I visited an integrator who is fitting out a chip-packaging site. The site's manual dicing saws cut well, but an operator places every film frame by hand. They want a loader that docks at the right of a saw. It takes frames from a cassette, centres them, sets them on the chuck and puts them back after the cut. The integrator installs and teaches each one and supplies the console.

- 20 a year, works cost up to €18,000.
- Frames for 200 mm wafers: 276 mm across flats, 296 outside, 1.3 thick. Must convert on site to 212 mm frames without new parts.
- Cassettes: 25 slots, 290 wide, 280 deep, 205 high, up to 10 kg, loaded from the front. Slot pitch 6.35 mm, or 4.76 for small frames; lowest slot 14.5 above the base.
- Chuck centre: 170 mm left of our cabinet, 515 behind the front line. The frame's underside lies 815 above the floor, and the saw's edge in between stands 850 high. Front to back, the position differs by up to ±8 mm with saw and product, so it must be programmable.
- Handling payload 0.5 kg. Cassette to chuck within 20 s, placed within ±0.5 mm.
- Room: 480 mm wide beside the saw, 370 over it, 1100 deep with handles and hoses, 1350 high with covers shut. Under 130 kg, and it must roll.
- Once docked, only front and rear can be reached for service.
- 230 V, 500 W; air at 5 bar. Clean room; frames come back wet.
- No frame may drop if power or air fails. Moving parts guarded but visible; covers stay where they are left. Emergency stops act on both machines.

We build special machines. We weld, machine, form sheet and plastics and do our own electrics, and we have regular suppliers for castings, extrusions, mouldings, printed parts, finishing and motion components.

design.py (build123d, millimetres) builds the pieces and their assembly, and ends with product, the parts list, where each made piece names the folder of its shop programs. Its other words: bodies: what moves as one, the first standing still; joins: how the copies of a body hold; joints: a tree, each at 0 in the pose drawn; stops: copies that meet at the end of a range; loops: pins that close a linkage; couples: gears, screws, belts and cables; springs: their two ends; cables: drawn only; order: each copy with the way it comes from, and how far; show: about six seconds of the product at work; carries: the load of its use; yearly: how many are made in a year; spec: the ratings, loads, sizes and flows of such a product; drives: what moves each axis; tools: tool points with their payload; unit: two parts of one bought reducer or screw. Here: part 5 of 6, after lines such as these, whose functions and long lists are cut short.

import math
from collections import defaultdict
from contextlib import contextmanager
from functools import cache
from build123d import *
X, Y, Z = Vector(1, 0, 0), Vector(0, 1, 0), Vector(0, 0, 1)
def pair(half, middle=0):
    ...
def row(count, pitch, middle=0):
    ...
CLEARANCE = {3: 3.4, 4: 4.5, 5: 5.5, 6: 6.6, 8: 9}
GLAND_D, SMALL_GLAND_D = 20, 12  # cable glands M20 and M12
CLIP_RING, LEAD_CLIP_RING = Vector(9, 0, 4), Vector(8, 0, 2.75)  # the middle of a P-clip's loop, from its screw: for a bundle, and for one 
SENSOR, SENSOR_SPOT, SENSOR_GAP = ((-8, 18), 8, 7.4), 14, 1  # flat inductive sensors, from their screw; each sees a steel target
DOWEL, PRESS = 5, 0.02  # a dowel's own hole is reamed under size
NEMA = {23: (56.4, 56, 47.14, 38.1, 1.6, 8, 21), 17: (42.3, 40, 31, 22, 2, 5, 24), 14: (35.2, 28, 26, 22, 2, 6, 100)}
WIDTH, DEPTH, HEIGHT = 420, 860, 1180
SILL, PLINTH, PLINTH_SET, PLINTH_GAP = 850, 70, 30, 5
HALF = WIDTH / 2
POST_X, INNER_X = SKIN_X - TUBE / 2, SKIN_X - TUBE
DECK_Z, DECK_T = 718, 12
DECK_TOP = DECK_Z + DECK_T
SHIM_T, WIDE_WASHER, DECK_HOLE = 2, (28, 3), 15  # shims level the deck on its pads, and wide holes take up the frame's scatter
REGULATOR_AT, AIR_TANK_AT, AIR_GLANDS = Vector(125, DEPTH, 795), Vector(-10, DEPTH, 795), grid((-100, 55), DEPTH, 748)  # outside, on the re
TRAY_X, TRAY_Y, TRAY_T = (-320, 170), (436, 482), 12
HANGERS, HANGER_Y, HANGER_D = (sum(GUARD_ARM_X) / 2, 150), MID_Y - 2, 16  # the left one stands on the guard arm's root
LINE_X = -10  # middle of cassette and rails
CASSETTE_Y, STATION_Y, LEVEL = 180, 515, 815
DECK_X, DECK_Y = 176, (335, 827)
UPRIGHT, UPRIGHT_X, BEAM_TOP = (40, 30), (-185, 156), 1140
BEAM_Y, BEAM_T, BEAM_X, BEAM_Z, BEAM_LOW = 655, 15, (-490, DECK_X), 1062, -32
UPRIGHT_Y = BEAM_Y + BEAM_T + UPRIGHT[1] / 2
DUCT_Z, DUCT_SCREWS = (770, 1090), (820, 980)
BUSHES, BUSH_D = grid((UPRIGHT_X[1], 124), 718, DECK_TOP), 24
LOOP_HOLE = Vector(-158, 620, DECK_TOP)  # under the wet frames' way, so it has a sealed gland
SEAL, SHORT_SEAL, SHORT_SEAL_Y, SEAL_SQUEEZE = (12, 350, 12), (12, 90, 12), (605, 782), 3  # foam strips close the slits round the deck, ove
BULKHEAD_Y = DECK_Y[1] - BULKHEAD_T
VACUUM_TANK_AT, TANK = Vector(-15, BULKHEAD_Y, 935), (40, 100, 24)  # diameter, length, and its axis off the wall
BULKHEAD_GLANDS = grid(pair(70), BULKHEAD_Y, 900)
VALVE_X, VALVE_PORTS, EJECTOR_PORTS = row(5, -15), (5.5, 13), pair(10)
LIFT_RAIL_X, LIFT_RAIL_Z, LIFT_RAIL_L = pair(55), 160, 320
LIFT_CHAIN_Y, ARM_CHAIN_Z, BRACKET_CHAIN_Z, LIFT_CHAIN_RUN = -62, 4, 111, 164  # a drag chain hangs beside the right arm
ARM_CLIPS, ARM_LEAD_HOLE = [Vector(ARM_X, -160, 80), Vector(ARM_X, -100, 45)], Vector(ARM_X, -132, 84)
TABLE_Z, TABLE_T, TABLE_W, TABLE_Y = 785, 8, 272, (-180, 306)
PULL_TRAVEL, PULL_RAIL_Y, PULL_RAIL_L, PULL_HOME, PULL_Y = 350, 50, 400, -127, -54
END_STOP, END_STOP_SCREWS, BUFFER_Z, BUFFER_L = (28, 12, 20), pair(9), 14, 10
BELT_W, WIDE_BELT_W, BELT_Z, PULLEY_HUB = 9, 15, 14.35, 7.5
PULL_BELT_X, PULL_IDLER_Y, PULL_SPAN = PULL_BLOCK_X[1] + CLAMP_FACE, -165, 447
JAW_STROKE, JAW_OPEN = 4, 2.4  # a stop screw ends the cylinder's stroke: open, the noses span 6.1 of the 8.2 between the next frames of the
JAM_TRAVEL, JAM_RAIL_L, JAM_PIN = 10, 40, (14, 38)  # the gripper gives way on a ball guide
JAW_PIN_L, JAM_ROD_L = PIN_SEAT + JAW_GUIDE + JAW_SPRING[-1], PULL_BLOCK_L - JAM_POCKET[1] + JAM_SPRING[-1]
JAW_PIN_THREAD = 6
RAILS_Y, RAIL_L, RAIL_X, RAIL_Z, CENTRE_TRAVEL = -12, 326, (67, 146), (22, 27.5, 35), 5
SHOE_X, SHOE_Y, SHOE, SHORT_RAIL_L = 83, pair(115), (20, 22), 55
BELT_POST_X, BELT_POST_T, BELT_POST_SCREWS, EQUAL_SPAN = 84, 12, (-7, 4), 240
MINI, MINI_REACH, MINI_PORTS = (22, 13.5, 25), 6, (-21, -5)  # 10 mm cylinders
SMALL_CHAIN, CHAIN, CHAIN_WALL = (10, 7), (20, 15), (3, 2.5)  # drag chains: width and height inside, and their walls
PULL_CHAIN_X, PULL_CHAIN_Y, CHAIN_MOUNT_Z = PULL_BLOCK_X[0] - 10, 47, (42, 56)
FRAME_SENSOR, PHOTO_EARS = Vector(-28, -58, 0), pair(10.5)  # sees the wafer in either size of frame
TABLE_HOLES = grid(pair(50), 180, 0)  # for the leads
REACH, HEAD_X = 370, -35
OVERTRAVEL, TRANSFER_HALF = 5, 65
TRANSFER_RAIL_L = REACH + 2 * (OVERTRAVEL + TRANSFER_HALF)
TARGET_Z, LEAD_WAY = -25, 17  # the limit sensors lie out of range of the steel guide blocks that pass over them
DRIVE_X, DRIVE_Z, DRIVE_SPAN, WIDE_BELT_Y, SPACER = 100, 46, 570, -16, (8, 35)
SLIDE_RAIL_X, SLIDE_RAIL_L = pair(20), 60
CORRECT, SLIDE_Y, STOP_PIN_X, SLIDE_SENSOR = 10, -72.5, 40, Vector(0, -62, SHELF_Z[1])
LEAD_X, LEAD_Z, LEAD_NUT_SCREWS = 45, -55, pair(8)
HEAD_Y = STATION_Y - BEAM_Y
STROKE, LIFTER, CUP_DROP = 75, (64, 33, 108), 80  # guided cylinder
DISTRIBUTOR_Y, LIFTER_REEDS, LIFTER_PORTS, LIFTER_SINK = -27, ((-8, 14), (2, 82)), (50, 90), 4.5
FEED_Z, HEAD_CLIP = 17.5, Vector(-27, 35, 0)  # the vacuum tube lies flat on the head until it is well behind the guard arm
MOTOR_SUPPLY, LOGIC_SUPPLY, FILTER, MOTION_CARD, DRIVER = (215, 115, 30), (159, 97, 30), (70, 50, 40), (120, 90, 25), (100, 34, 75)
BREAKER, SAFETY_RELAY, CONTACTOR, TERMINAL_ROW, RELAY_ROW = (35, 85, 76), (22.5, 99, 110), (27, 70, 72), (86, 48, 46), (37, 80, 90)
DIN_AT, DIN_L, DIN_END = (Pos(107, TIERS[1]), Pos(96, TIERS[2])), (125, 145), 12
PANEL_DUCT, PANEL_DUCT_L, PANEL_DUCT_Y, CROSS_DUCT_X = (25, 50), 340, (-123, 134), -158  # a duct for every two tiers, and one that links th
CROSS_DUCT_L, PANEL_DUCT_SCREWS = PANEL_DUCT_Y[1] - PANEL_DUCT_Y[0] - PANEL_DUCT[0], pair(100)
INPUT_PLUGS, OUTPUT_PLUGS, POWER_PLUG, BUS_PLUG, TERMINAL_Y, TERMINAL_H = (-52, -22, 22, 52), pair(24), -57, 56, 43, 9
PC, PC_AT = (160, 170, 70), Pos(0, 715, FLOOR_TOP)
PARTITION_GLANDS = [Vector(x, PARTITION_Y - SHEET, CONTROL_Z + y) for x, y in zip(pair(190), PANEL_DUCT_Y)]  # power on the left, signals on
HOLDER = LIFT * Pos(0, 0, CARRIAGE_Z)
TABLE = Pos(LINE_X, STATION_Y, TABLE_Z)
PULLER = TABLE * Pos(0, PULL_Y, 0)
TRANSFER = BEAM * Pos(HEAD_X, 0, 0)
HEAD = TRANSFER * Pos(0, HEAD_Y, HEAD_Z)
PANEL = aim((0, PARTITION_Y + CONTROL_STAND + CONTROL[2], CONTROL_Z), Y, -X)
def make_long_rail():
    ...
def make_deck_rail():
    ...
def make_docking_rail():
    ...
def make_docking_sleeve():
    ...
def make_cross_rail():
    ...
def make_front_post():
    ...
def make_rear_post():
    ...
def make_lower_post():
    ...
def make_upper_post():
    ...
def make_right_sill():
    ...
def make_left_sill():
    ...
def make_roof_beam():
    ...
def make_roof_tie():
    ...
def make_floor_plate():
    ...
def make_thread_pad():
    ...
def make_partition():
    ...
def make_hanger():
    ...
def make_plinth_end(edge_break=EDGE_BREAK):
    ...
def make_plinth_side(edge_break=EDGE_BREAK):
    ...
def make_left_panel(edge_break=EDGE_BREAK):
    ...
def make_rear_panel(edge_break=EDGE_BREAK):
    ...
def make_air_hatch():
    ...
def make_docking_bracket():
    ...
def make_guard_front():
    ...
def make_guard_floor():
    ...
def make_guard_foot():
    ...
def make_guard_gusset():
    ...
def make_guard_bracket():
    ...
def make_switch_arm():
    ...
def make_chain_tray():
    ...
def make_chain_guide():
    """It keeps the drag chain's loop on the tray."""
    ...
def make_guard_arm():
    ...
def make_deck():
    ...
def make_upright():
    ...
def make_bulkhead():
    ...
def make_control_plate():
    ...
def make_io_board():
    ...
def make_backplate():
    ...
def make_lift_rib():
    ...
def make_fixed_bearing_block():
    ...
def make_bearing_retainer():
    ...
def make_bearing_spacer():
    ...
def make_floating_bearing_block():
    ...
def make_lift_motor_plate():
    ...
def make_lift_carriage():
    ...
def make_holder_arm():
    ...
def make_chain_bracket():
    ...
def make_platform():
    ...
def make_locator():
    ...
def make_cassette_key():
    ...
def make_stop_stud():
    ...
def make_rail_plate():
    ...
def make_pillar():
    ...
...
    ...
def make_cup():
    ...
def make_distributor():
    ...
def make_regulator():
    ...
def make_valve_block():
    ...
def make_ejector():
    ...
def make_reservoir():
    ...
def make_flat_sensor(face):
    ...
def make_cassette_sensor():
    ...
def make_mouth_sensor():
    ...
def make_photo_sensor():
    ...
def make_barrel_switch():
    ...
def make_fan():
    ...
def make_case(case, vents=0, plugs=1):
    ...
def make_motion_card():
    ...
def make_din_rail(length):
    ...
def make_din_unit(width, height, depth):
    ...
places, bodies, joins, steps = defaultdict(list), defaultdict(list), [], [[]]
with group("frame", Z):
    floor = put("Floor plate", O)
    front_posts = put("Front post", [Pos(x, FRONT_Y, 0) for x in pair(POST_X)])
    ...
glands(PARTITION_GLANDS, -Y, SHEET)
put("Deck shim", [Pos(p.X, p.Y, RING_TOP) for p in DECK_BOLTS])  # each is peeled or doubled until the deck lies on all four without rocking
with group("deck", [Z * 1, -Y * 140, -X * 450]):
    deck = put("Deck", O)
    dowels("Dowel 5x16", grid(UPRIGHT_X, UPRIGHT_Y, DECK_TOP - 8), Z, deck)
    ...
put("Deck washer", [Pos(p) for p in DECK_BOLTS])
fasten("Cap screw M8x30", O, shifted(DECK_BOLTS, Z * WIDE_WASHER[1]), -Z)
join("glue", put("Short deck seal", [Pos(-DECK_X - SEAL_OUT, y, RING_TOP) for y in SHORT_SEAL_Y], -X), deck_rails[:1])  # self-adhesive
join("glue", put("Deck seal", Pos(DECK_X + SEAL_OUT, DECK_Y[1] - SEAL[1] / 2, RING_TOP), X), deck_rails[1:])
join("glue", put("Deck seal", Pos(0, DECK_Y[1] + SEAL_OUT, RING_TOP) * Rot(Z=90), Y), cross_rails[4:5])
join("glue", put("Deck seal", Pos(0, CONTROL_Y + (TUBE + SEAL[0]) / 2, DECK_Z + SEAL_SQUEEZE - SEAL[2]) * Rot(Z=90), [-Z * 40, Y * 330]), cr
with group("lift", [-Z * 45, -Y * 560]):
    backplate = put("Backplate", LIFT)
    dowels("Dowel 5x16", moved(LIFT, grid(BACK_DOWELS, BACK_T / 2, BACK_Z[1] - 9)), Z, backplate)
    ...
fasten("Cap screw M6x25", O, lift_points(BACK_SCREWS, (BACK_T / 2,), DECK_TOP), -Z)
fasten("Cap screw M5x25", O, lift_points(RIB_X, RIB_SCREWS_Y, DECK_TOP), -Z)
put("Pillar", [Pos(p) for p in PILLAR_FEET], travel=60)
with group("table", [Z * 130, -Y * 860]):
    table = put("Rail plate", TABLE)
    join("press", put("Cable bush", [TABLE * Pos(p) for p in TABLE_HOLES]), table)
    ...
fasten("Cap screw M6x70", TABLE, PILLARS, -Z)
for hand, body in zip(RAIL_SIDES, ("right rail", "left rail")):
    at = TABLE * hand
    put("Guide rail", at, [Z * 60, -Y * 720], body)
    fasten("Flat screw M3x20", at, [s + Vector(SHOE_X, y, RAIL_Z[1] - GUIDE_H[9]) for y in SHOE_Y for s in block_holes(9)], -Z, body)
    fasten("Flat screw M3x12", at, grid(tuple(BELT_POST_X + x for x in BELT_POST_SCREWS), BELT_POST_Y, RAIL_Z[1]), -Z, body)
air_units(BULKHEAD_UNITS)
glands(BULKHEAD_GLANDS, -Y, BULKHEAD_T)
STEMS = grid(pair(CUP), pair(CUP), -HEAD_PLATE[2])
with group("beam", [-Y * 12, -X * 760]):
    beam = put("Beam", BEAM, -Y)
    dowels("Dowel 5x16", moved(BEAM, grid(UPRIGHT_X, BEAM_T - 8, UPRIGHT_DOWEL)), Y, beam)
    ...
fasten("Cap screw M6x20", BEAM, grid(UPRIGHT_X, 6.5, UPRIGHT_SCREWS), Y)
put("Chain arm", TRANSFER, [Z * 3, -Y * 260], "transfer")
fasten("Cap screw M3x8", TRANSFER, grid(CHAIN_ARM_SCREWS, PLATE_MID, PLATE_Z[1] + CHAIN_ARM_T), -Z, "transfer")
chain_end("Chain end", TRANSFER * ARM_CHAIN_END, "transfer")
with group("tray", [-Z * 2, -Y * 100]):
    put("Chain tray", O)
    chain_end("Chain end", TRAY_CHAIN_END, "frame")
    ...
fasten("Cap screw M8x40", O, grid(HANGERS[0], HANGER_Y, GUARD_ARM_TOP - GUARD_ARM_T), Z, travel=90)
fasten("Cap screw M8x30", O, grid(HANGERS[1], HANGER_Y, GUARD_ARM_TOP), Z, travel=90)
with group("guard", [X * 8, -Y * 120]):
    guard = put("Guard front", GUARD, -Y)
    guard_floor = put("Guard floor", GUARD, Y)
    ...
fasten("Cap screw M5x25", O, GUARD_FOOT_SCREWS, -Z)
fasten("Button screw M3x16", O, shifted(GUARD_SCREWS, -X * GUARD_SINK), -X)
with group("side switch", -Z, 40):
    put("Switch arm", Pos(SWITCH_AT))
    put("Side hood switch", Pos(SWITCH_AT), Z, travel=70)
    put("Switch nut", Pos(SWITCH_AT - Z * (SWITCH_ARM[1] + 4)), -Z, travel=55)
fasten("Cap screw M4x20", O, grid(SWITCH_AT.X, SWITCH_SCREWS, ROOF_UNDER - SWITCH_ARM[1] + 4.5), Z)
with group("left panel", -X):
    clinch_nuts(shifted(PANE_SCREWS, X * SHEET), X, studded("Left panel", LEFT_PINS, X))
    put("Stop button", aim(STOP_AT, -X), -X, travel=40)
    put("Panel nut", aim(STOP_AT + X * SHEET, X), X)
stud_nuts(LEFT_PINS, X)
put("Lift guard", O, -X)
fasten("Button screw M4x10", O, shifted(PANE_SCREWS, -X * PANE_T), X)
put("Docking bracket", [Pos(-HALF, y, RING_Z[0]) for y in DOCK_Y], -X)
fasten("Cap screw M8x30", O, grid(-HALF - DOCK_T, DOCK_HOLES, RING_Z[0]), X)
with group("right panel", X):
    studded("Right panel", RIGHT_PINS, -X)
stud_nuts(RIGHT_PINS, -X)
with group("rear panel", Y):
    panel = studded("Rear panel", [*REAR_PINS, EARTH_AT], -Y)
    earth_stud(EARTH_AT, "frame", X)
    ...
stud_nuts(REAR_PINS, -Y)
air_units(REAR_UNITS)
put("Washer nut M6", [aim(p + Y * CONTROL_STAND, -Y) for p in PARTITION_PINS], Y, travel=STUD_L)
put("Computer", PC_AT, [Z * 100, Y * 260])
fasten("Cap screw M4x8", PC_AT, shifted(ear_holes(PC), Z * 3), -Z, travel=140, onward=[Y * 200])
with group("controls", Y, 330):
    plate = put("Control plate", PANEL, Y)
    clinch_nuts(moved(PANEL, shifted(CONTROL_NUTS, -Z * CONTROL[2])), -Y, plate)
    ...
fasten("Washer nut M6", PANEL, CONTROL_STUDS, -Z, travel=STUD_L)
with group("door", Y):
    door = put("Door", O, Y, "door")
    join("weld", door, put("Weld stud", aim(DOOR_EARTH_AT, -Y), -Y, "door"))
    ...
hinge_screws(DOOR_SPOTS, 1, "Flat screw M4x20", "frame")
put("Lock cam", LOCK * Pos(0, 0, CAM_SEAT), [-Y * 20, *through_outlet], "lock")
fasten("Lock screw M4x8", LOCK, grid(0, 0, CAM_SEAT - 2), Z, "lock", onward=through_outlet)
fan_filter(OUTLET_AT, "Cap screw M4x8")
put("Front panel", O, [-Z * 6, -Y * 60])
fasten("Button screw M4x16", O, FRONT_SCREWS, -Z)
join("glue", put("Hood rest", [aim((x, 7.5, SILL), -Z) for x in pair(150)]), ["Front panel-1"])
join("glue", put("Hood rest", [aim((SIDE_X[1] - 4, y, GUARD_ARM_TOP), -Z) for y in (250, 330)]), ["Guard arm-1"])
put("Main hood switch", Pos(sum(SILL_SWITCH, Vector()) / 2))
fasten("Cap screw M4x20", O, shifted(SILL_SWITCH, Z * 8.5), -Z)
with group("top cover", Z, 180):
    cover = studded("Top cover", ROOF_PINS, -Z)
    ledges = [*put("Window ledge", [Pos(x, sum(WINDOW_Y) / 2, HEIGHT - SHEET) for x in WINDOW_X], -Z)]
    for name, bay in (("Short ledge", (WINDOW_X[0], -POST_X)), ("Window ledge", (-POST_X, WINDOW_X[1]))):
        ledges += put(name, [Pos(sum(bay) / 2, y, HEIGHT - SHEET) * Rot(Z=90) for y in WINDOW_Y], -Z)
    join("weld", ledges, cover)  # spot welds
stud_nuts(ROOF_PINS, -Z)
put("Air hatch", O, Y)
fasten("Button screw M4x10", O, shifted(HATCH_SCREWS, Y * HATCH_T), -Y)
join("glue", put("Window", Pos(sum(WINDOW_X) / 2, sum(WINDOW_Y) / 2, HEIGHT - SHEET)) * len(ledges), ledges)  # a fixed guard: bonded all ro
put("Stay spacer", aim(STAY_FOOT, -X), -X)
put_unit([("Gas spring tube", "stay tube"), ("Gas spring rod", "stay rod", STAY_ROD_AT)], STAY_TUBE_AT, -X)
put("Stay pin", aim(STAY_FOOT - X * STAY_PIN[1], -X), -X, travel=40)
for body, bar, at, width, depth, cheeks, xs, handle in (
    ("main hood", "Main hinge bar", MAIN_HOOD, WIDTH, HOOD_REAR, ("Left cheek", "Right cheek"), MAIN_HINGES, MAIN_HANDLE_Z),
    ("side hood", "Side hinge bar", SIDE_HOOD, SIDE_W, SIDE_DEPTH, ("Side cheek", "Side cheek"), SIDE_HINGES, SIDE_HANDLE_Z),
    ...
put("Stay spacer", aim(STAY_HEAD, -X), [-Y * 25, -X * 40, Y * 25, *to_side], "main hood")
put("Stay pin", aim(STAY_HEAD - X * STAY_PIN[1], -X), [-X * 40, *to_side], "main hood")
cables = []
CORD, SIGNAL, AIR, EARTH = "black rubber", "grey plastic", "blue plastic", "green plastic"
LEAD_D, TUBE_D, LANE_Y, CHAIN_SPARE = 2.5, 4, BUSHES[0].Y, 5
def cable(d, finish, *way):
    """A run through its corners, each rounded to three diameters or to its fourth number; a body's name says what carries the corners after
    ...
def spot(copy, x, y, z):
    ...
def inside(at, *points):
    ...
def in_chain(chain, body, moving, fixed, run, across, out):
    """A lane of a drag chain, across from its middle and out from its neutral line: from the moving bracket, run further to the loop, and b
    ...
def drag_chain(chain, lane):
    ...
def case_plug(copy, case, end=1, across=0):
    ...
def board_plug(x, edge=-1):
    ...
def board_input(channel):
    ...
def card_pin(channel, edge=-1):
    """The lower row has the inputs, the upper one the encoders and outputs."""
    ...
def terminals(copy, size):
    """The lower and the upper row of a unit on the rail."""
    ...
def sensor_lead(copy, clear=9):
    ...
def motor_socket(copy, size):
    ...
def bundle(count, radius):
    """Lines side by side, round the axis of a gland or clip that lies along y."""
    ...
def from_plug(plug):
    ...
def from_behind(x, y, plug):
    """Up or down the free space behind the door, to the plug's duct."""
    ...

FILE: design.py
def ducted(d, finish, way, onward):
    """Two ways that each end over a duct, and the run between them: through the ducts, or straight across if they are close."""
    start, end, y = way[-1], onward[-1], PANEL.position.Y + (12, 17, 22, 27)[len(cables) % 4]
    run = [(start.X, y, start.Z), (end.X, y, end.Z)]
    if abs(start.Z - end.Z) > PANEL_DUCT[0]:
        run[1:1] = [(-CROSS_DUCT_X, y, z) for z in (start.Z, end.Z)]
    elif abs(start.X - end.X) < 6.2 * d:
        way, run, onward = way[:-1], [], onward[:-1]
        if isinstance(way[-1], Vector) and abs(way[-1].Y - onward[-1].Y) < 100:
            y = max(way[-1].Y, onward[-1].Y)
            way[-1], onward[-1] = (Vector(p.X, y, p.Z) for p in (way[-1], onward[-1]))
    cable(d, finish, *way, *run, *onward[::-1])


def wire(d, finish, start, end):
    ducted(d, finish, from_plug(start), from_plug(end))


def to_plate(d, finish, way, plug):
    ducted(d, finish, way, from_plug(plug))


def through_deck(bush, shift):
    return (BUSHES[bush].X + shift[0], LANE_Y + shift[1], DECK_Z - 45)


def from_deck(d, finish, way, bush, shift, plug):
    """Down through a bush: motor leads go straight to their drivers, the rest into the upper duct."""
    x, y, z = through_deck(bush, shift)
    if plug in MOTOR_PLUGS:
        cable(d, finish, *way, (x, y, z), (x, y, plug.Z + 60), (plug.X, y, plug.Z), plug)
    else:
        to_plate(d, finish, [*way, (x, y, z), *from_behind(x, y, plug)], plug)


MOTOR_PLUGS, STEP_PLUGS = ([case_plug(f"Stepper driver-{k}", DRIVER, end) for k in (4, 3, 2, 1)] for end in (-1, 1))
(STOP_OUT, STOP_IN), (GUARD_OUT, GUARD_IN) = (terminals(f"Safety relay-{k}", SAFETY_RELAY) for k in (1, 2))
CONTACTORS = [terminals(f"Contactor-{k}", CONTACTOR) for k in (1, 2)]
TERMINALS = [spot("Terminal row-1", x, -20, 30) for x in row(8, 10)]
CARD_IN, CARD_OUT = (case_plug("Motion card-1", MOTION_CARD, end) for end in (1, -1))
PC_PLUG = case_plug("Computer-1", PC)
HOST_SOCKET, CONSOLE_SOCKET, STOP_LINK, SCREEN_SOCKET = (spot(f"Panel socket-{k}", 0, 0, -14) for k in (1, 2, 3, 4))
REAR_LANE = 790


def from_socket(at, plug):
    return [at, Vector(at.X, REAR_LANE, at.Z), *from_behind(at.X, REAR_LANE, plug)]


# ---------------------------------------------------------------- supply and controls
at, lug = spot("Mains inlet-1", 0, -13, -24), spot("Earth lug-1", 18, 0, 0.5)
plug = case_plug("Mains filter-1", FILTER, -1)
cable(7, CORD, at, (at.X, REAR_LANE, at.Z), (plug.X, 680, plug.Z), plug)
breaker_in, breaker_out = terminals("Breaker-1", BREAKER)
plug, y = case_plug("Mains filter-1", FILTER), breaker_in.Y + 30
cable(6, CORD, plug, (plug.X, y, plug.Z), (breaker_in.X, y, breaker_in.Z), breaker_in)
for copy, case in (("Motor supply-1", MOTOR_SUPPLY), ("Logic supply-1", LOGIC_SUPPLY)):
    wire(5, CORD, breaker_out, case_plug(copy, case, 1, -18))
beside = lug + X * 25
cable(3, EARTH, at + X * 7, (at.X + 7, 815, at.Z), (beside.X, 815, lug.Z), beside, lug)
to_plate(3, EARTH, [lug, beside, (beside.X, 815, lug.Z + 40), *from_behind(beside.X, REAR_LANE, TERMINALS[0])], TERMINALS[0])
at = spot("Earth lug-2", 18, 0, 0.5)  # the door's two leads hang in loops beside its hinges
cable(3, EARTH, "door", at, at - Z * 30, "frame", (at.X, 750, at.Z - 30), (at.X, 750, 200), (beside.X, 815, lug.Z + 20), beside, lug)
at = spot("Fan-1", -60, 30, 12)
to_plate(3, CORD, ["door", at, (-100, at.Y, at.Z), "frame", (-100, 760, at.Z - 70), (-60, 720, at.Z - 70), *from_behind(-60, 720, TERMINALS[7])], TERMINALS[7])
wire(5, CORD, case_plug("Motor supply-1", MOTOR_SUPPLY, 1, 18), CONTACTORS[1][0])
wire(4, CORD, CONTACTORS[1][1], CONTACTORS[0][1])
for motor, signals in zip(MOTOR_PLUGS, STEP_PLUGS):
    wire(4, CORD, CONTACTORS[0][0], motor + X * 8)
    wire(4, SIGNAL, CARD_OUT + Z * 15, signals - X * 6)  # step, direction, enable, and ready back
wire(5, CORD, case_plug("Logic supply-1", LOGIC_SUPPLY, 1, 18), TERMINALS[3])
for terminal, plug in zip(TERMINALS[1:3] + TERMINALS[5:7], (board_plug(POWER_PLUG), CARD_IN + Z * 20, STOP_OUT - X * 6.5, STOP_OUT)):
    wire(3, CORD, terminal, plug)
wire(3, CORD, STOP_OUT + X * 6.5, GUARD_OUT - X * 6.5)  # the relays' supply, and their contacts in series
for plug in (CONTACTORS[0][0] - X * 6.5, CONTACTORS[1][0] - X * 6.5, board_plug(POWER_PLUG + 5), STEP_PLUGS[0] + X * 6):  # the switched branch
    wire(3, CORD, GUARD_OUT, plug)
wire(LEAD_D, SIGNAL, CONTACTORS[0][1] + X * 6.5, CONTACTORS[1][1] - X * 6.5)  # the mirror contacts in series
for k, relay in enumerate((STOP_IN, GUARD_IN)):
    for _, mirror in CONTACTORS:  # feedback loop
        wire(LEAD_D, SIGNAL, mirror - X * 6.5, relay - X * 6.5)
    wire(LEAD_D, SIGNAL, relay + X * 6.5, card_pin(22 + k))  # status
at, plug = CARD_OUT - Z * 20, board_plug(BUS_PLUG)
cable(4, SIGNAL, at, at + Y * 20, (plug.X, at.Y + 20, plug.Z), plug)
to_plate(4, CORD, [PC_PLUG + Y * 15, *from_behind(PC_PLUG.X, PC_PLUG.Y + 15, TERMINALS[4])], TERMINALS[4])
to_plate(5, SIGNAL, [PC_PLUG - Y * 20, *from_behind(PC_PLUG.X, PC_PLUG.Y - 20, CARD_IN)], CARD_IN - Z * 20)
cable(6, SIGNAL, SCREEN_SOCKET, (SCREEN_SOCKET.X, REAR_LANE, SCREEN_SOCKET.Z), (SCREEN_SOCKET.X, PC_PLUG.Y, 210), (PC_PLUG.X, PC_PLUG.Y, 210), PC_PLUG)
host, coils = terminals("Host relays-1", RELAY_ROW)
to_plate(6, SIGNAL, from_socket(HOST_SOCKET, host), host)
for plug in (card_pin(4, 1), board_input(13)):
    wire(4, SIGNAL, coils, plug)
for at, plug in ((CONSOLE_SOCKET + X * 2.5, STOP_IN), (CONSOLE_SOCKET - X * 2.5, GUARD_IN), (STOP_LINK + X * 2.5, STOP_IN)):  # stop buttons and reset
    to_plate(4, SIGNAL, from_socket(at, plug), plug)
cable(3, SIGNAL, CONSOLE_SOCKET - Z * 4, CONSOLE_SOCKET - Z * 4 - Y * 25, STOP_LINK + Z * 4 - Y * 25, STOP_LINK + Z * 4)


# ---------------------------------------------------------------- A1: through the partition's glands
def through_partition(gland, shift):
    x, y, z = PARTITION_GLANDS[gland] + shift
    return [(x, y - 55, z), Vector(x, y, z)]


def lift_chain(across, out=0):
    return in_chain(SMALL_CHAIN, "lift", "Lift chain end-1", "Lift chain end-2", LIFT_CHAIN_RUN, across, out)


def through_clip(number, shift, reach=4):
    ring = spot(f"Cable clip-{number}", *CLIP_RING) + shift
    return [ring - Y * reach, ring + Y * reach]


POWER_WAYS, SIGNAL_WAYS = bundle(4, 3.8), bundle(6, 4.5)
for d, at, gland, shift, plug in (
    (6, motor_socket("Lift motor-1", 23), 0, POWER_WAYS[0], MOTOR_PLUGS[0]),
    (3, spot("Lift brake-1", 0, -33, -20), 0, POWER_WAYS[1], STEP_PLUGS[0]),
    (4, spot("Lift encoder-1", 0, -30, -9), 1, Vector(), card_pin(18, 1)),
):
    way = through_partition(gland, shift)
    to_plate(d, CORD, [at, (at.X, way[0][1], at.Z), *way], plug)
for k in range(3):
    start, corner = sensor_lead(f"Top sensor-{k + 1}")
    way = through_partition(1, SIGNAL_WAYS[k])
    to_plate(LEAD_D, CORD, [start, corner, (110, corner.Y, corner.Z), (110, way[0][1], corner.Z), *way], card_pin(k))
for k, (shift, across) in enumerate(zip(bundle(3, 1.6), row(3, 3))):  # the platform's leads: down the right arm in its clips, and through the chain
    if k < 2:
        at, plug, ring = spot(f"Cassette sensor-{k + 1}", 0, 0, -42), board_input(k), through_clip(1, shift, 14)
        way = [at, (at.X, at.Y, ring[0].Z), *ring]
    else:
        at, plug, hole = spot("Mouth sensor-1", 0, 0, -48), card_pin(3), (HOLDER * Pos(ARM_LEAD_HOLE)).position
        way = [at, (at.X, at.Y, hole.Z), hole - X * 30, hole + X * 12]
    ring, run, held = through_clip(2, shift, 14), lift_chain(across), through_clip(3, shift, 14)
    onward = [(run[-1].X, run[-1].Y, held[0].Z), held[0], (held[0].X, 470, held[0].Z), *through_partition(1, SIGNAL_WAYS[3 + k])]
    to_plate(LEAD_D, CORD, ["lift", *way, *ring, (run[1].X, run[1].Y, ring[0].Z), *run, *onward], plug)
drag_chain(SMALL_CHAIN, lift_chain)
for k, onward in enumerate((from_plug(STOP_IN), from_socket(STOP_LINK - X * 2.5, TERMINALS[0]))):  # along the left panel, and round the post
    at, x = spot("Stop button-1", 0, 0, -16 - 5 * k) + Y * 7.5, -168 + 4.5 * k
    ducted(4, CORD, [at, (at.X, 340, at.Z), (at.X, 340, 665), (x, 372, 665), (x, 480, 665), *through_partition(0, POWER_WAYS[2 + k])], onward)

# ---------------------------------------------------------------- A2 to A4: over the rail plate and the deck to the second bush
UNDER_TABLE = DECK_TOP + 20


def from_table(way, sign, number, plug):
    hole, shift = (TABLE * Pos(TABLE_HOLES[sign > 0])).position, (number % 3 * 3 - 8, number // 3 * 3 - 3)
    from_deck(LEAD_D, CORD, [*way, hole + Z * 3, (hole.X, hole.Y, UNDER_TABLE), (BUSHES[1].X + shift[0], LANE_Y + shift[1], UNDER_TABLE)], 1, shift, plug)


def lower_chain(across, out=0):
    return in_chain(SMALL_CHAIN, "puller", "Small chain end-2", "Small chain end-1", PULL_CHAIN_Y - (PULL_Y + PULL_HOME) / 2 + CHAIN_SPARE, across, out)


left, right = (hole.X for hole in TABLE_HOLES)
start, corner = sensor_lead("End sensor-1")
from_table([start, corner, corner + Y * 40, *inside(TABLE, (right, -40, 4))], 1, 0, card_pin(4))
start, corner = sensor_lead("End sensor-2", 16)
from_table([start, corner, corner - Y * 40], 1, 1, card_pin(5))
from_table(inside(TABLE, FRAME_SENSOR + Vector(0, 7, 11), FRAME_SENSOR + Vector(0, 30, 11), (-34, 20, 3), (left, 60, 3)), -1, 2, board_input(2))
for k, y in enumerate(pair(MINI[0] / 2 + 1.5)):
    at = spot("Centring cylinder-1", 0, y, 2 - MINI[2])
    from_table([at, (LINE_X - 34, at.Y, at.Z), *inside(TABLE, (-34, 20, 3), (left, 60, 3))], -1, 3 + k, board_input(3 + k))
start, corner = sensor_lead("End sensor-3", 8)
x, z = PULL_CHAIN_X + 2.5, CHAIN_MOUNT_Z[1] + CHAIN_WALL[1] + SMALL_CHAIN[1] / 2
way = [start, corner, corner + X * 16, corner + Vector(16, 0, 21), *inside(PULLER, (x, -28, z + 20), (x, -28, z))]  # over the jam plate
from_table(["puller", *way, *lower_chain(2.5), *inside(TABLE, (x, 28, 6), (left, 28, 3))], -1, 5, card_pin(6))
at = motor_socket("Puller motor-1", 17)
from_deck(5, CORD, [at, (BUSHES[1].X - 3, at.Y, at.Z + 4), (BUSHES[1].X - 3, LANE_Y + 6, at.Z + 4)], 1, (-3, 6), MOTOR_PLUGS[1])
at, x = spot("Main hood switch-1", -6.5, 0, 6), INNER_X - 10
from_deck(3.5, CORD, [at, (x, at.Y, at.Z), (x, at.Y, UNDER_TABLE), (x, 640, UNDER_TABLE), (BUSHES[1].X - 2, 640, UNDER_TABLE), (BUSHES[1].X - 2, LANE_Y - 7, UNDER_TABLE)], 1, (-2, -7), GUARD_IN)
drag_chain(SMALL_CHAIN, lower_chain)

# ---------------------------------------------------------------- A5 to A7: over the beam and down the duct
OVER_BEAM = BEAM_TOP + 4
CHAIN_LANES = [(across, 3.5) for across in row(4, -4.8)] + [(across, -4) for across in row(3, -6)]  # vacuum, air and motor lead outside, sensor leads inside


def down_duct(d, way, shift, plug):
    x = BUSHES[0].X + shift[0]
    from_deck(d, CORD, [*way, (x, UPRIGHT_Y, OVER_BEAM), (x, LANE_Y + shift[1], OVER_BEAM)], 0, shift, plug)


def upper_chain(across, out):
    return in_chain(CHAIN, "transfer", "Chain end-1", "Chain end-2", (LINE_X + OVERTRAVEL - HEAD_X) / 2 + CHAIN_SPARE, across, out)


def from_carriage(lane):
    """In its own lane through the chain, and up from the tray, ahead of the chain, to the top of the beam."""
    across, out = CHAIN_LANES[lane]
    run = upper_chain(across, out)
    (_, y, high), low, x = run[1], run[-1].Z, HANGERS[0] - 18 - 5 * lane
    return ["transfer", (HEAD_X + 10 - across, y + 45, high), (HEAD_X + 10 - across, y, high), *run, (x, y, low), (x, TRAY_Y[0], low), (x, TRAY_Y[0], OVER_BEAM), (x, UPRIGHT_Y, OVER_BEAM)]


for d, at, plug, shift in ((6, motor_socket("Transfer motor-1", 23), MOTOR_PLUGS[2], (4, 2)), (4, spot("Transfer encoder-1", 0, -30, -9), card_pin(21, 1), (-2, 6))):
    x = BUSHES[0].X + shift[0]
    from_deck(d, CORD, [at, (x, at.Y, at.Z), (x, at.Y, OVER_BEAM + 8), (x, LANE_Y + shift[1], OVER_BEAM + 8)], 0, shift, plug)
for k in range(2):
    start, corner = sensor_lead(f"Top sensor-{k + 4}", LEAD_WAY + SENSOR[0][0])
    down_duct(LEAD_D, [start, corner, (corner.X, UPRIGHT_Y, corner.Z), (corner.X, UPRIGHT_Y, OVER_BEAM)], (-6, 3 * k - 1), card_pin(7 + k))
at = motor_socket("Correction motor-1", 14)
down_duct(4, ["transfer", at, *inside(TRANSFER, (82, at.Y - BEAM_Y, LEAD_Z), (82, -110, LEAD_Z), (82, -110, 42.5), (17, -110, 42.5)), *from_carriage(3)], (3, -4), MOTOR_PLUGS[3])
down_duct(LEAD_D, ["transfer", *sensor_lead("Top sensor-6", 10), *inside(TRANSFER, (SLIDE_SENSOR.X, -44, 35), (16, -110, 35)), *from_carriage(6)], (0, -1), card_pin(9))
for k, (y, z) in enumerate(LIFTER_REEDS):
    at = spot("Pick-up cylinder-1", -LIFTER[0] / 2 - 2.5, y, z + 20)
    down_duct(LEAD_D, ["slide", at, (at.X, at.Y, BEAM_Z + 56), "transfer", (at.X + 15, STATION_Y + 40, BEAM_Z + 52), *from_carriage(4 + k)], (-2, 1 - 5 * k), board_input(5 + k))
drag_chain(CHAIN, upper_chain)

# ---------------------------------------------------------------- the side hood's switch: its lead hangs free from a clip under the guard arm to the deck
at, ring = spot("Side hood switch-1", 0, 0, -60), [spot("Lead clip-1", *(LEAD_CLIP_RING + Y * reach)) for reach in pair(28)]
way = [at, (at.X, at.Y, 1050, 40), (-300, 395, ring[0].Z, 60), *ring, (-190, 314, 960, 45), (-170, 314, 890, 45), (-168, 390, 850, 80), (-175, 460, 822, 80), (-182, 540, 793), LOOP_HOLE + Z * 38]
to_plate(4, CORD, [*way, LOOP_HOLE - Z * 45, LOOP_HOLE + Vector(0, 60, -80), *from_behind(LOOP_HOLE.X, LOOP_HOLE.Y + 60, GUARD_IN)], GUARD_IN)

# ---------------------------------------------------------------- air, 5 bar, and vacuum
PORTS, SECOND_PORTS = ([spot("Valve block-1", x, -28, z) for x in VALVE_X[:4]] for z in VALVE_PORTS)
EJECTOR_VACUUM, EJECTOR_AIR = (spot("Ejector-1", x, -45, 8) for x in EJECTOR_PORTS)

AIR_TANK, VACUUM_TANK = ([spot(copy, 0, y, TANK[2]) for y in pair(TANK[1] / 2 + 10)] for copy in ("Air reservoir-1", "Vacuum reservoir-1"))
TUBE_WAYS, LEAD_WAYS = bundle(5, 4.2), bundle(6, 4.6)
BEHIND_BULKHEAD, BEFORE_BULKHEAD = DECK_Y[1] + 24, BULKHEAD_Y - 40


def through_bulkhead(gland, shift):
    x, _, z = BULKHEAD_GLANDS[gland] + shift
    return [Vector(x, BEFORE_BULKHEAD, z), Vector(x, BEHIND_BULKHEAD, z)]


def to_valve(way, number, port):
    near, far = through_bulkhead(0, TUBE_WAYS[number])
    x, _, z = way[-1]
    cable(TUBE_D, AIR, *way, (x, near.Y, z), near, far, port - Z * 15, port)


cable(6, AIR, spot("Regulator-1", 25, 0, 24), AIR_TANK[1])
gland = AIR_GLANDS[0]
cable(6, AIR, AIR_TANK[0], (gland.X, AIR_TANK[0].Y, AIR_TANK[0].Z), gland + Y * 56, (gland.X, PORTS[0].Y, gland.Z), PORTS[0])
at, gland = spot("Regulator-1", 25, -9, 12), AIR_GLANDS[1] - X * 2.5
cable(TUBE_D, AIR, at, at - X * 15, gland + Y * 50, (gland.X, EJECTOR_AIR.Y, gland.Z), (gland.X, EJECTOR_AIR.Y, EJECTOR_AIR.Z - 50), EJECTOR_AIR - Z * 15, EJECTOR_AIR)
at, x = spot("Regulator-1", 0, -84, 18), HALF - 12  # the bowl drains past the door, to the saw's floor drain
cable(TUBE_D, "black plastic", at, at - Z * 17, (x, DEPTH + 4, at.Z - 17), (x, DEPTH + 4, PLINTH))
at = spot("Jaw cylinder-1", MINI[1] / 2 + 7, 0, MINI_PORTS[0])
x = PULL_CHAIN_X - 2
to_valve(["jaw", at, (LINE_X + x, at.Y, at.Z), "puller", *inside(PULLER, (x, -20, CHAIN_MOUNT_Z[1] + 6)), *lower_chain(-2), *inside(TABLE, (x, 20, 6), (-54, 20, 8), (-54, 210, 8))], 2, PORTS[1])
for k, (z, x, port) in enumerate(zip(MINI_PORTS, (-39, -44), (PORTS[2], SECOND_PORTS[2]))):  # one opens the rails, the other shuts them
    at = spot("Centring cylinder-1", MINI[1] / 2 + 4.5, 8, z)
    to_valve([at, at + Y * 30, *inside(TABLE, (x, 80, 6), (x, 230, 6))], k, port)
for k, (z, port) in enumerate(zip(LIFTER_PORTS, (SECOND_PORTS[3], PORTS[3]))):
    at = spot("Pick-up cylinder-1", LIFTER[0] / 2 + 14, -8, z)
    way = ["slide", at, at + X * (34 - 5 * k), (at.X + 34 - 5 * k, at.Y + 30, BEAM_Z + 48), "transfer", (HEAD_X + 10, STATION_Y + 24 + 5 * k, BEAM_Z + 48), *from_carriage(1 + k)]
    to_valve([*way, (BULKHEAD_GLANDS[0].X + TUBE_WAYS[3 + k].X, UPRIGHT_Y, OVER_BEAM)], 3 + k, port)
at, port, ring = spot("Vacuum distributor-1", -12, 0, FEED_Z), VACUUM_TANK[1], through_clip(4, Vector(), 12)
way = [at, at - X * 30, *inside(HEAD, (-42, 2, 8)), ring[0], ring[1] + Y * 19, *inside(HEAD, (-125, 66, 16))]  # a loop behind the clip takes up the stroke and the correction
way += ["transfer", *inside(TRANSFER, (-125, HEAD_Y + 66, 42.5), (10 - CHAIN_LANES[0][0], HEAD_Y + 66, 42.5))]
cable(TUBE_D, "black plastic", "head", *way, *from_carriage(0), (port.X, UPRIGHT_Y, OVER_BEAM), (port.X, port.Y, OVER_BEAM), port)
port, (near, far) = VACUUM_TANK[0], through_bulkhead(1, LEAD_WAYS[0])
cable(TUBE_D, "black plastic", port, port - Z * 18, (near.X, near.Y, port.Z - 18), near, far, EJECTOR_VACUUM - Z * 15, EJECTOR_VACUUM)
for k in range(len(STEMS)):
    stem = spot(f"Cup stem-{k + 1}", 11, 0, 11)
    at = spot("Vacuum distributor-1", math.copysign(12, STEMS[k].X), math.copysign(4, STEMS[k].Y), 7)
    cable(TUBE_D, "black plastic", "head", at, (stem.X, at.Y, stem.Z), stem)
at, gland = spot("Regulator-1", 0, 0, 46), AIR_GLANDS[1] + X * 2.5
for k, (d, way, plug) in enumerate((
    (3, [at, at + Y * 20, (gland.X, at.Y + 20, gland.Z), (gland.X, BEHIND_BULKHEAD - 10, gland.Z), (gland.X, BEHIND_BULKHEAD, gland.Z + 60)], board_input(8)),  # supply pressure
    (4, [spot("Valve block-1", x, 5, 12) for x in (-40, -70)], board_plug(OUTPUT_PLUGS[0])),
    (3, [spot("Valve block-1", x, 28, 24) for x in (-36, -76)], board_input(9)),  # pressure behind the dump valve
    (3, [spot("Ejector-1", x, -15, 8) for x in (21, 40)], board_plug(OUTPUT_PLUGS[1])),
    (3, [spot("Ejector-1", x, 19, 22) for x in (14, 45)], board_input(7)),  # vacuum
)):
    (near, far), x, shift = through_bulkhead(1, LEAD_WAYS[1 + k]), BUSHES[1].X + 8, (3 + 3.5 * (k % 2), row(5, 2.8)[k])
    y = LANE_Y + shift[1]
    from_deck(d, SIGNAL, [*way, far, near, (x, y, near.Z), (x, y, TABLE_Z - 15), (BUSHES[1].X + shift[0], y, DECK_TOP + 12)], 1, shift, plug)

# ---------------------------------------------------------------- the hoods' relay to the saw's stop circuit, two channels
to_plate(4, SIGNAL, from_socket(STOP_LINK - Z * 4, GUARD_OUT), GUARD_OUT + X * 6.5)


# ================================================================ assembly
def copies(spots, piece):
    return [at * piece for at in spots]


if __name__ == "__main__":
    assembly = Compound(children=[
        places["Floor plate"][0] * make_floor_plate(),  # Floor plate-1
        *copies(places["Front post"], make_front_post()),  # Front post
        *copies(places["Rear post"], make_rear_post()),  # Rear post
        places["Docking rail"][0] * make_docking_rail(),  # Docking rail-1
        *copies(places["Long rail"], make_long_rail()),  # Long rail
        places["Deck rail"][0] * make_deck_rail(),  # Deck rail-1
        *copies(places["Docking sleeve"], make_docking_sleeve()),  # Docking sleeve
        *copies(places["Thread pad"], make_thread_pad()),  # Thread pad
        *copies(places["Cross rail"], make_cross_rail()),  # Cross rail
        *copies(places["Lower post"], make_lower_post()),  # Lower post
        *copies(places["Upper post"], make_upper_post()),  # Upper post
        places["Left sill"][0] * make_left_sill(),  # Left sill-1
        places["Right sill"][0] * make_right_sill(),  # Right sill-1
        *copies(places["Roof beam"], make_roof_beam()),  # Roof beam
        *copies(places["Roof tie"], make_roof_tie()),  # Roof tie
        *copies(places["Hanger"], make_hanger()),  # Hanger
        places["Partition"][0] * make_partition(),  # Partition-1
        *copies(places["Rivet nut M4"], make_rivet_nut(4)),  # Rivet nut M4
        places["Rivet nut M6"][0] * make_rivet_nut(6),  # Rivet nut M6-1
        *copies(places["Clinch nut"], make_clinch_nut()),  # Clinch nut
        *copies(places["Plinth end"], make_plinth_end()),  # Plinth end
        *copies(places["Plinth side"], make_plinth_side()),  # Plinth side
        *copies(places["Cap screw M4x10"], make_cap_screw(4, 10)),  # Cap screw M4x10
        *copies(places["Castor fork"], make_castor_fork()),  # Castor fork
        *copies(places["Castor wheel"], make_castor_wheel()),  # Castor wheel
        *copies(places["Cap screw M6x12"], make_cap_screw(6, 12)),  # Cap screw M6x12
        *copies(places["Flange nut M6"], make_flange_nut(6)),  # Flange nut M6
        *copies(places["Levelling foot"], make_foot()),  # Levelling foot
        *copies(places["Nut M8"], make_nut(8)),  # Nut M8
        *copies(places["Cable gland"], make_gland(GLAND_D, 24, 14)),  # Cable gland
        *copies(places["Gland nut"], make_nut(GLAND_D, 24, 4)),  # Gland nut
        places["Control plate"][0] * make_control_plate(),  # Control plate-1
        places["Motor supply"][0] * make_case(MOTOR_SUPPLY, 18),  # Motor supply-1
        *copies(places["Cap screw M4x8"], make_cap_screw(4, 8)),  # Cap screw M4x8
        places["Logic supply"][0] * make_case(LOGIC_SUPPLY, 12),  # Logic supply-1
        places["Mains filter"][0] * make_case(FILTER, 0, 2),  # Mains filter-1
        places["Motion card"][0] * make_motion_card(),  # Motion card-1
        *copies(places["Stepper driver"], make_case(DRIVER, 0, 2)),  # Stepper driver
        places["DIN rail"][0] * make_din_rail(DIN_L[1]),  # DIN rail-1
        places["Short DIN rail"][0] * make_din_rail(DIN_L[0]),  # Short DIN rail-1
        *copies(places["Panel duct"], make_duct(*PANEL_DUCT, PANEL_DUCT_L, PANEL_DUCT_SCREWS)),  # Panel duct
        places["Cross duct"][0] * make_duct(*PANEL_DUCT, CROSS_DUCT_L, PANEL_DUCT_SCREWS),  # Cross duct-1
        places["Breaker"][0] * make_din_unit(*BREAKER),  # Breaker-1
        *copies(places["Safety relay"], make_din_unit(*SAFETY_RELAY)),  # Safety relay
        *copies(places["Contactor"], make_din_unit(*CONTACTOR)),  # Contactor
        places["Terminal row"][0] * make_din_unit(*TERMINAL_ROW),  # Terminal row-1
        places["Host relays"][0] * make_din_unit(*RELAY_ROW),  # Host relays-1
        *copies(places["Standoff"], make_standoff()),  # Standoff
        places["IO board"][0] * make_io_board(),  # IO board-1
        *copies(places["Cap screw M3x6"], make_cap_screw(3, 6)),  # Cap screw M3x6
        *copies(places["Cap screw M4x16"], make_cap_screw(4, 16)),  # Cap screw M4x16
        places["Computer"][0] * make_case(PC, 16),  # Computer-1
        places["Deck"][0] * make_deck(),  # Deck-1
        *copies(places["Deck shim"], make_washer(WIDE_WASHER[0], CLEARANCE[8], SHIM_T)),  # Deck shim
        *copies(places["Deck washer"], make_washer(WIDE_WASHER[0], CLEARANCE[8], WIDE_WASHER[1])),  # Deck washer
        *copies(places["Cap screw M8x30"], make_cap_screw(8, 30)),  # Cap screw M8x30
        places["Deck gland"][0] * make_gland(SMALL_GLAND_D, 15, 5),  # Deck gland-1
        *copies(places["Deck seal"], make_seal(SEAL)),  # Deck seal
        *copies(places["Short deck seal"], make_seal(SHORT_SEAL)),  # Short deck seal
        *copies(places["Dowel 5x16"], make_dowel(5, 16)),  # Dowel 5x16
        *copies(places["Upright"], make_upright()),  # Upright
        *copies(places["Cap screw M6x20"], make_cap_screw(6, 20)),  # Cap screw M6x20
        *copies(places["Cable bush"], make_cable_bush()),  # Cable bush
        places["Wiring duct"][0] * make_duct(30, 30, DUCT_Z[1] - DUCT_Z[0], tuple(z - sum(DUCT_Z) / 2 for z in DUCT_SCREWS)),  # Wiring duct-1
        places["Bulkhead"][0] * make_bulkhead(),  # Bulkhead-1
        *copies(places["Cap screw M4x12"], make_cap_screw(4, 12)),  # Cap screw M4x12
        places["Backplate"][0] * make_backplate(),  # Backplate-1
        *copies(places["Lift rib"], make_lift_rib()),  # Lift rib
        *copies(places["Cap screw M5x20"], make_cap_screw(5, 20)),  # Cap screw M5x20
        *copies(places["Lift guide"], make_guide(15, LIFT_RAIL_L)),  # Lift guide
        *copies(places["Cap screw M4x20"], make_cap_screw(4, 20)),  # Cap screw M4x20
        *copies(places["Lift guide block"], make_guide_block(15)),  # Lift guide block
        *copies(places["Top sensor"], make_flat_sensor(Z)),  # Top sensor
        *copies(places["Cap screw M3x10"], make_cap_screw(3, 10)),  # Cap screw M3x10
        places["Ball screw"][0] * make_ball_screw(),  # Ball screw-1
        places["Ball nut"][0] * make_ball_nut(),  # Ball nut-1
        places["Lift carriage"][0] * make_lift_carriage(),  # Lift carriage-1
        places["Fixed bearing block"][0] * make_fixed_bearing_block(),  # Fixed bearing block-1
        *copies(places["Thrust bearing outer"], make_outer_ring(26, 15, 8)),  # Thrust bearing outer
        *copies(places["Thrust bearing inner"], make_inner_ring(15, 10, 8)),  # Thrust bearing inner
        places["Bearing retainer"][0] * make_bearing_retainer(),  # Bearing retainer-1
        *copies(places["Flat screw M4x12"], make_flat_screw(4, 12)),  # Flat screw M4x12
        *copies(places["Large buffer"], make_buffer(15)),  # Large buffer
        places["Bearing spacer"][0] * make_bearing_spacer(),  # Bearing spacer-1
        places["Screw lock nut"][0] * make_screw_lock_nut(),  # Screw lock nut-1
        places["Floating bearing block"][0] * make_floating_bearing_block(),  # Floating bearing block-1
        places["Top bearing outer"][0] * make_outer_ring(22, 12.5, 7),  # Top bearing outer-1
        places["Top bearing inner"][0] * make_inner_ring(12.5, 8, 7),  # Top bearing inner-1
        places["Circlip"][0] * make_external_circlip_ring(),  # Circlip-1
        *copies(places["Cap screw M5x25"], make_cap_screw(5, 25)),  # Cap screw M5x25
        places["Coupling"][0] * make_coupling(),  # Coupling-1
        places["Lift motor plate"][0] * make_lift_motor_plate(),  # Lift motor plate-1
        places["Lift motor"][0] * make_motor(23),  # Lift motor-1
        places["Lift rotor"][0] * make_rotor(23, BRAKE_L + 12),  # Lift rotor-1
        places["Lift brake"][0] * make_brake(),  # Lift brake-1
        places["Lift encoder"][0] * make_encoder(),  # Lift encoder-1
        *copies(places["Cap screw M5x12"], make_cap_screw(5, 12)),  # Cap screw M5x12
        *copies(places["Holder arm"], make_holder_arm()),  # Holder arm
        *copies(places["Lift chain end"], make_chain_end(SMALL_CHAIN)),  # Lift chain end
        *copies(places["Cable clip"], make_clip(CLIP_RING, 6.5)),  # Cable clip
        places["Chain bracket"][0] * make_chain_bracket(),  # Chain bracket-1
        *copies(places["Button screw M3x6"], make_button_screw(3, 6)),  # Button screw M3x6
        places["Platform"][0] * make_platform(),  # Platform-1
        *copies(places["Flat screw M4x16"], make_flat_screw(4, 16)),  # Flat screw M4x16
        *copies(places["Locator"], make_locator()),  # Locator
        places["Cassette key"][0] * make_cassette_key(),  # Cassette key-1
        *copies(places["Cassette sensor"], make_cassette_sensor()),  # Cassette sensor
        *copies(places["Thin nut M8"], make_nut(8, 13, 4)),  # Thin nut M8
        places["Mouth sensor"][0] * make_mouth_sensor(),  # Mouth sensor-1
        places["Thin nut M12"][0] * make_nut(12, 17, 4),  # Thin nut M12-1
        places["Stop stud"][0] * make_stop_stud(),  # Stop stud-1
        *copies(places["Cap screw M6x25"], make_cap_screw(6, 25)),  # Cap screw M6x25
        *copies(places["Pillar"], make_pillar()),  # Pillar
        places["Rail plate"][0] * make_rail_plate(),  # Rail plate-1
        places["Puller motor"][0] * make_motor(17),  # Puller motor-1
        places["Puller rotor"][0] * make_rotor(17),  # Puller rotor-1
        *copies(places["Cap screw M3x8"], make_cap_screw(3, 8)),  # Cap screw M3x8
        places["Puller pulley"][0] * make_pulley(BELT_W, NEMA[17][5]),  # Puller pulley-1
        *copies(places["Set screw"], make_set_screw()),  # Set screw
        *copies(places["Idler sleeve"], make_idler_sleeve(BELT_W, BELT_Z)),  # Idler sleeve
        *copies(places["Idler"], make_idler(BELT_W)),  # Idler
        *copies(places["Cap screw M5x40"], make_cap_screw(5, 40)),  # Cap screw M5x40
        *copies(places["Flange nut M5"], make_flange_nut(5)),  # Flange nut M5
        places["Puller guide"][0] * make_guide(12, PULL_RAIL_L),  # Puller guide-1
        places["Puller guide block"][0] * make_guide_block(12),  # Puller guide block-1
        *copies(places["End stop"], make_end_stop()),  # End stop
        *copies(places["Small buffer"], make_buffer(BUFFER_L)),  # Small buffer
        *copies(places["Cap screw M3x20"], make_cap_screw(3, 20)),  # Cap screw M3x20
        *copies(places["End sensor"], make_flat_sensor(X)),  # End sensor
        *copies(places["Small chain end"], make_chain_end(SMALL_CHAIN)),  # Small chain end
        *copies(places["Chain end"], make_chain_end(CHAIN)),  # Chain end
        *copies(places["Flat screw M3x8"], make_flat_screw(3, 8)),  # Flat screw M3x8
        places["Chain mount"][0] * make_chain_mount(),  # Chain mount-1
        *copies(places["Photo sensor"], make_photo_sensor()),  # Photo sensor
        places["Puller carriage"][0] * make_puller_carriage(),  # Puller carriage-1
        places["Dowel 4x10"][0] * make_dowel(4, 10),  # Dowel 4x10-1
        places["Jam spring"][0] * make_jam_spring(),  # Jam spring-1
        *copies(places["Spring"], make_spring()),  # Spring
        places["Lower jaw"][0] * make_lower_jaw(),  # Lower jaw-1
        places["Upper jaw"][0] * make_upper_jaw(),  # Upper jaw-1
        places["Jaw pad"][0] * make_jaw_pad(),  # Jaw pad-1
        *copies(places["Jaw pin"], make_shoulder_screw(5, JAW_PIN_L, JAW_PIN_THREAD)),  # Jaw pin
        places["Jaw cylinder"][0] * make_mini_cylinder(JAW_STROKE, "axial"),  # Jaw cylinder-1
        places["Jaw piston"][0] * make_mini_piston(JAW_STROKE),  # Jaw piston-1
        *copies(places["Cap screw M3x30"], make_cap_screw(3, 30)),  # Cap screw M3x30
        *copies(places["Flat screw M3x12"], make_flat_screw(3, 12)),  # Flat screw M3x12
        places["Jam rod"][0] * make_shoulder_screw(5, JAM_ROD_L, 8),  # Jam rod-1
        places["Jam guide"][0] * make_guide(9, JAM_RAIL_L),  # Jam guide-1
        places["Jam guide block"][0] * make_guide_block(9),  # Jam guide block-1
        places["Jam plate"][0] * make_jam_plate(),  # Jam plate-1
        *copies(places["Nut M4"], make_nut(4)),  # Nut M4
        places["Centring cylinder"][0] * make_mini_cylinder(CENTRE_TRAVEL + 1, "cross"),  # Centring cylinder-1
        places["Centring piston"][0] * make_mini_piston(CENTRE_TRAVEL),  # Centring piston-1
        *copies(places["Belt post"], make_belt_post()),  # Belt post
        places["Puller belt"][0] * make_belt(PULL_SPAN, BELT_W),  # Puller belt-1
        places["Centring belt"][0] * make_belt(EQUAL_SPAN, BELT_W),  # Centring belt-1
        *copies(places["Belt clamp"], make_belt_clamp()),  # Belt clamp
        *copies(places["Short guide"], make_guide(9, SHORT_RAIL_L)),  # Short guide
        *copies(places["Short guide block"], make_guide_block(9)),  # Short guide block
        *copies(places["Rail shoe"], make_rail_shoe()),  # Rail shoe
        *copies(places["Dowel 3x10"], make_dowel(3, 10)),  # Dowel 3x10
        *copies(places["Cap screw M6x70"], make_cap_screw(6, 70)),  # Cap screw M6x70
        *copies(places["Guide rail"], make_guide_rail()),  # Guide rail
        *copies(places["Flat screw M3x20"], make_flat_screw(3, 20)),  # Flat screw M3x20
        places["Regulator"][0] * make_regulator(),  # Regulator-1
        places["Valve block"][0] * make_valve_block(),  # Valve block-1
        places["Ejector"][0] * make_ejector(),  # Ejector-1
        places["Vacuum reservoir"][0] * make_reservoir(),  # Vacuum reservoir-1
        places["Air reservoir"][0] * make_reservoir(),  # Air reservoir-1
        *copies(places["Cap screw M3x12"], make_cap_screw(3, 12)),  # Cap screw M3x12
        places["Beam"][0] * make_beam(),  # Beam-1
        places["Transfer guide"][0] * make_guide(15, TRANSFER_RAIL_L),  # Transfer guide-1
        *copies(places["Transfer guide block"], make_guide_block(15)),  # Transfer guide block
        *copies(places["Motor spacer"], make_motor_spacer()),  # Motor spacer
        places["Transfer motor"][0] * make_motor(23),  # Transfer motor-1
        places["Transfer rotor"][0] * make_rotor(23, 12),  # Transfer rotor-1
        places["Transfer encoder"][0] * make_encoder(),  # Transfer encoder-1
        places["Transfer pulley"][0] * make_pulley(WIDE_BELT_W, NEMA[23][5]),  # Transfer pulley-1
        *copies(places["Cap screw M5x50"], make_cap_screw(5, 50)),  # Cap screw M5x50
        places["Wide idler sleeve"][0] * make_idler_sleeve(WIDE_BELT_W, -WIDE_BELT_Y),  # Wide idler sleeve-1
        places["Wide idler"][0] * make_idler(WIDE_BELT_W),  # Wide idler-1
        places["Transfer carriage"][0] * make_transfer_carriage(),  # Transfer carriage-1

        places["Shelf"][0] * make_shelf(),  # Shelf-1
        places["Stop pin"][0] * make_dowel(DOWEL, 30),  # Stop pin-1
        *copies(places["Cap screw M4x25"], make_cap_screw(4, 25)),  # Cap screw M4x25
        places["Correction motor"][0] * make_motor(14),  # Correction motor-1
        places["Lead screw"][0] * make_rotor(14),  # Lead screw-1
        places["Lead nut"][0] * make_lead_nut(),  # Lead nut-1
        places["Belt bridge"][0] * make_belt_bridge(),  # Belt bridge-1
        *copies(places["Cap screw M3x16"], make_cap_screw(3, 16)),  # Cap screw M3x16
        places["Transfer belt"][0] * make_belt(DRIVE_SPAN, WIDE_BELT_W),  # Transfer belt-1
        places["Wide belt clamp"][0] * make_wide_belt_clamp(),  # Wide belt clamp-1
        *copies(places["Slide guide"], make_guide(12, SLIDE_RAIL_L)),  # Slide guide
        *copies(places["Slide guide block"], make_guide_block(12)),  # Slide guide block
        places["Slide table"][0] * make_slide_table(),  # Slide table-1
        places["Slide web"][0] * make_slide_web(),  # Slide web-1
        places["Pick-up cylinder"][0] * make_lifter(),  # Pick-up cylinder-1
        places["Pick-up piston"][0] * make_lifter_piston(),  # Pick-up piston-1
        places["Pick-up plate"][0] * make_pick_up_plate(),  # Pick-up plate-1
        places["Vacuum distributor"][0] * make_distributor(),  # Vacuum distributor-1
        *copies(places["Cup bar"], make_cup_bar()),  # Cup bar
        *copies(places["Tie rod"], make_tie_rod()),  # Tie rod
        *copies(places["Cap screw M3x25"], make_cap_screw(3, 25)),  # Cap screw M3x25
        *copies(places["Cup stem"], make_cup_stem()),  # Cup stem
        *copies(places["Suction cup"], make_cup()),  # Suction cup
        places["Chain arm"][0] * make_chain_arm(),  # Chain arm-1
        places["Chain tray"][0] * make_chain_tray(),  # Chain tray-1
        places["Chain guide"][0] * make_chain_guide(),  # Chain guide-1
        places["Guard arm"][0] * make_guard_arm(),  # Guard arm-1
        places["Lead clip"][0] * make_clip(LEAD_CLIP_RING, 4),  # Lead clip-1
        places["Cap screw M8x40"][0] * make_cap_screw(8, 40),  # Cap screw M8x40-1
        places["Guard front"][0] * make_guard_front(),  # Guard front-1
        places["Guard floor"][0] * make_guard_floor(),  # Guard floor-1
        places["Guard gusset"][0] * make_guard_gusset(),  # Guard gusset-1
        places["Guard bracket"][0] * make_guard_bracket(),  # Guard bracket-1
        places["Guard foot"][0] * make_guard_foot(),  # Guard foot-1
        *copies(places["Button screw M4x12"], make_button_screw(4, 12)),  # Button screw M4x12
        *copies(places["Button screw M3x16"], make_button_screw(3, 16)),  # Button screw M3x16
        places["Switch arm"][0] * make_switch_arm(),  # Switch arm-1
        places["Side hood switch"][0] * make_barrel_switch(),  # Side hood switch-1
        places["Switch nut"][0] * make_nut(18, 24, 4),  # Switch nut-1
        places["Left panel"][0] * make_left_panel(),  # Left panel-1
        *copies(places["Weld stud"], make_weld_stud()),  # Weld stud
        *copies(places["Washer nut M6"], make_washer_nut()),  # Washer nut M6
        *copies(places["Docking bracket"], make_docking_bracket()),  # Docking bracket
        places["Rear panel"][0] * make_rear_panel(),  # Rear panel-1
        *copies(places["Nut M6"], make_nut(6)),  # Nut M6
        *copies(places["Earth lug"], make_earth_lug()),  # Earth lug
        places["Fan"][0] * make_fan(),  # Fan-1
        *copies(places["Filter case"], make_filter_case()),  # Filter case
        *copies(places["Filter mat"], make_filter_mat()),  # Filter mat
        places["Air hatch"][0] * make_air_hatch(),  # Air hatch-1
        *copies(places["Cap screw M4x35"], make_cap_screw(4, 35)),  # Cap screw M4x35
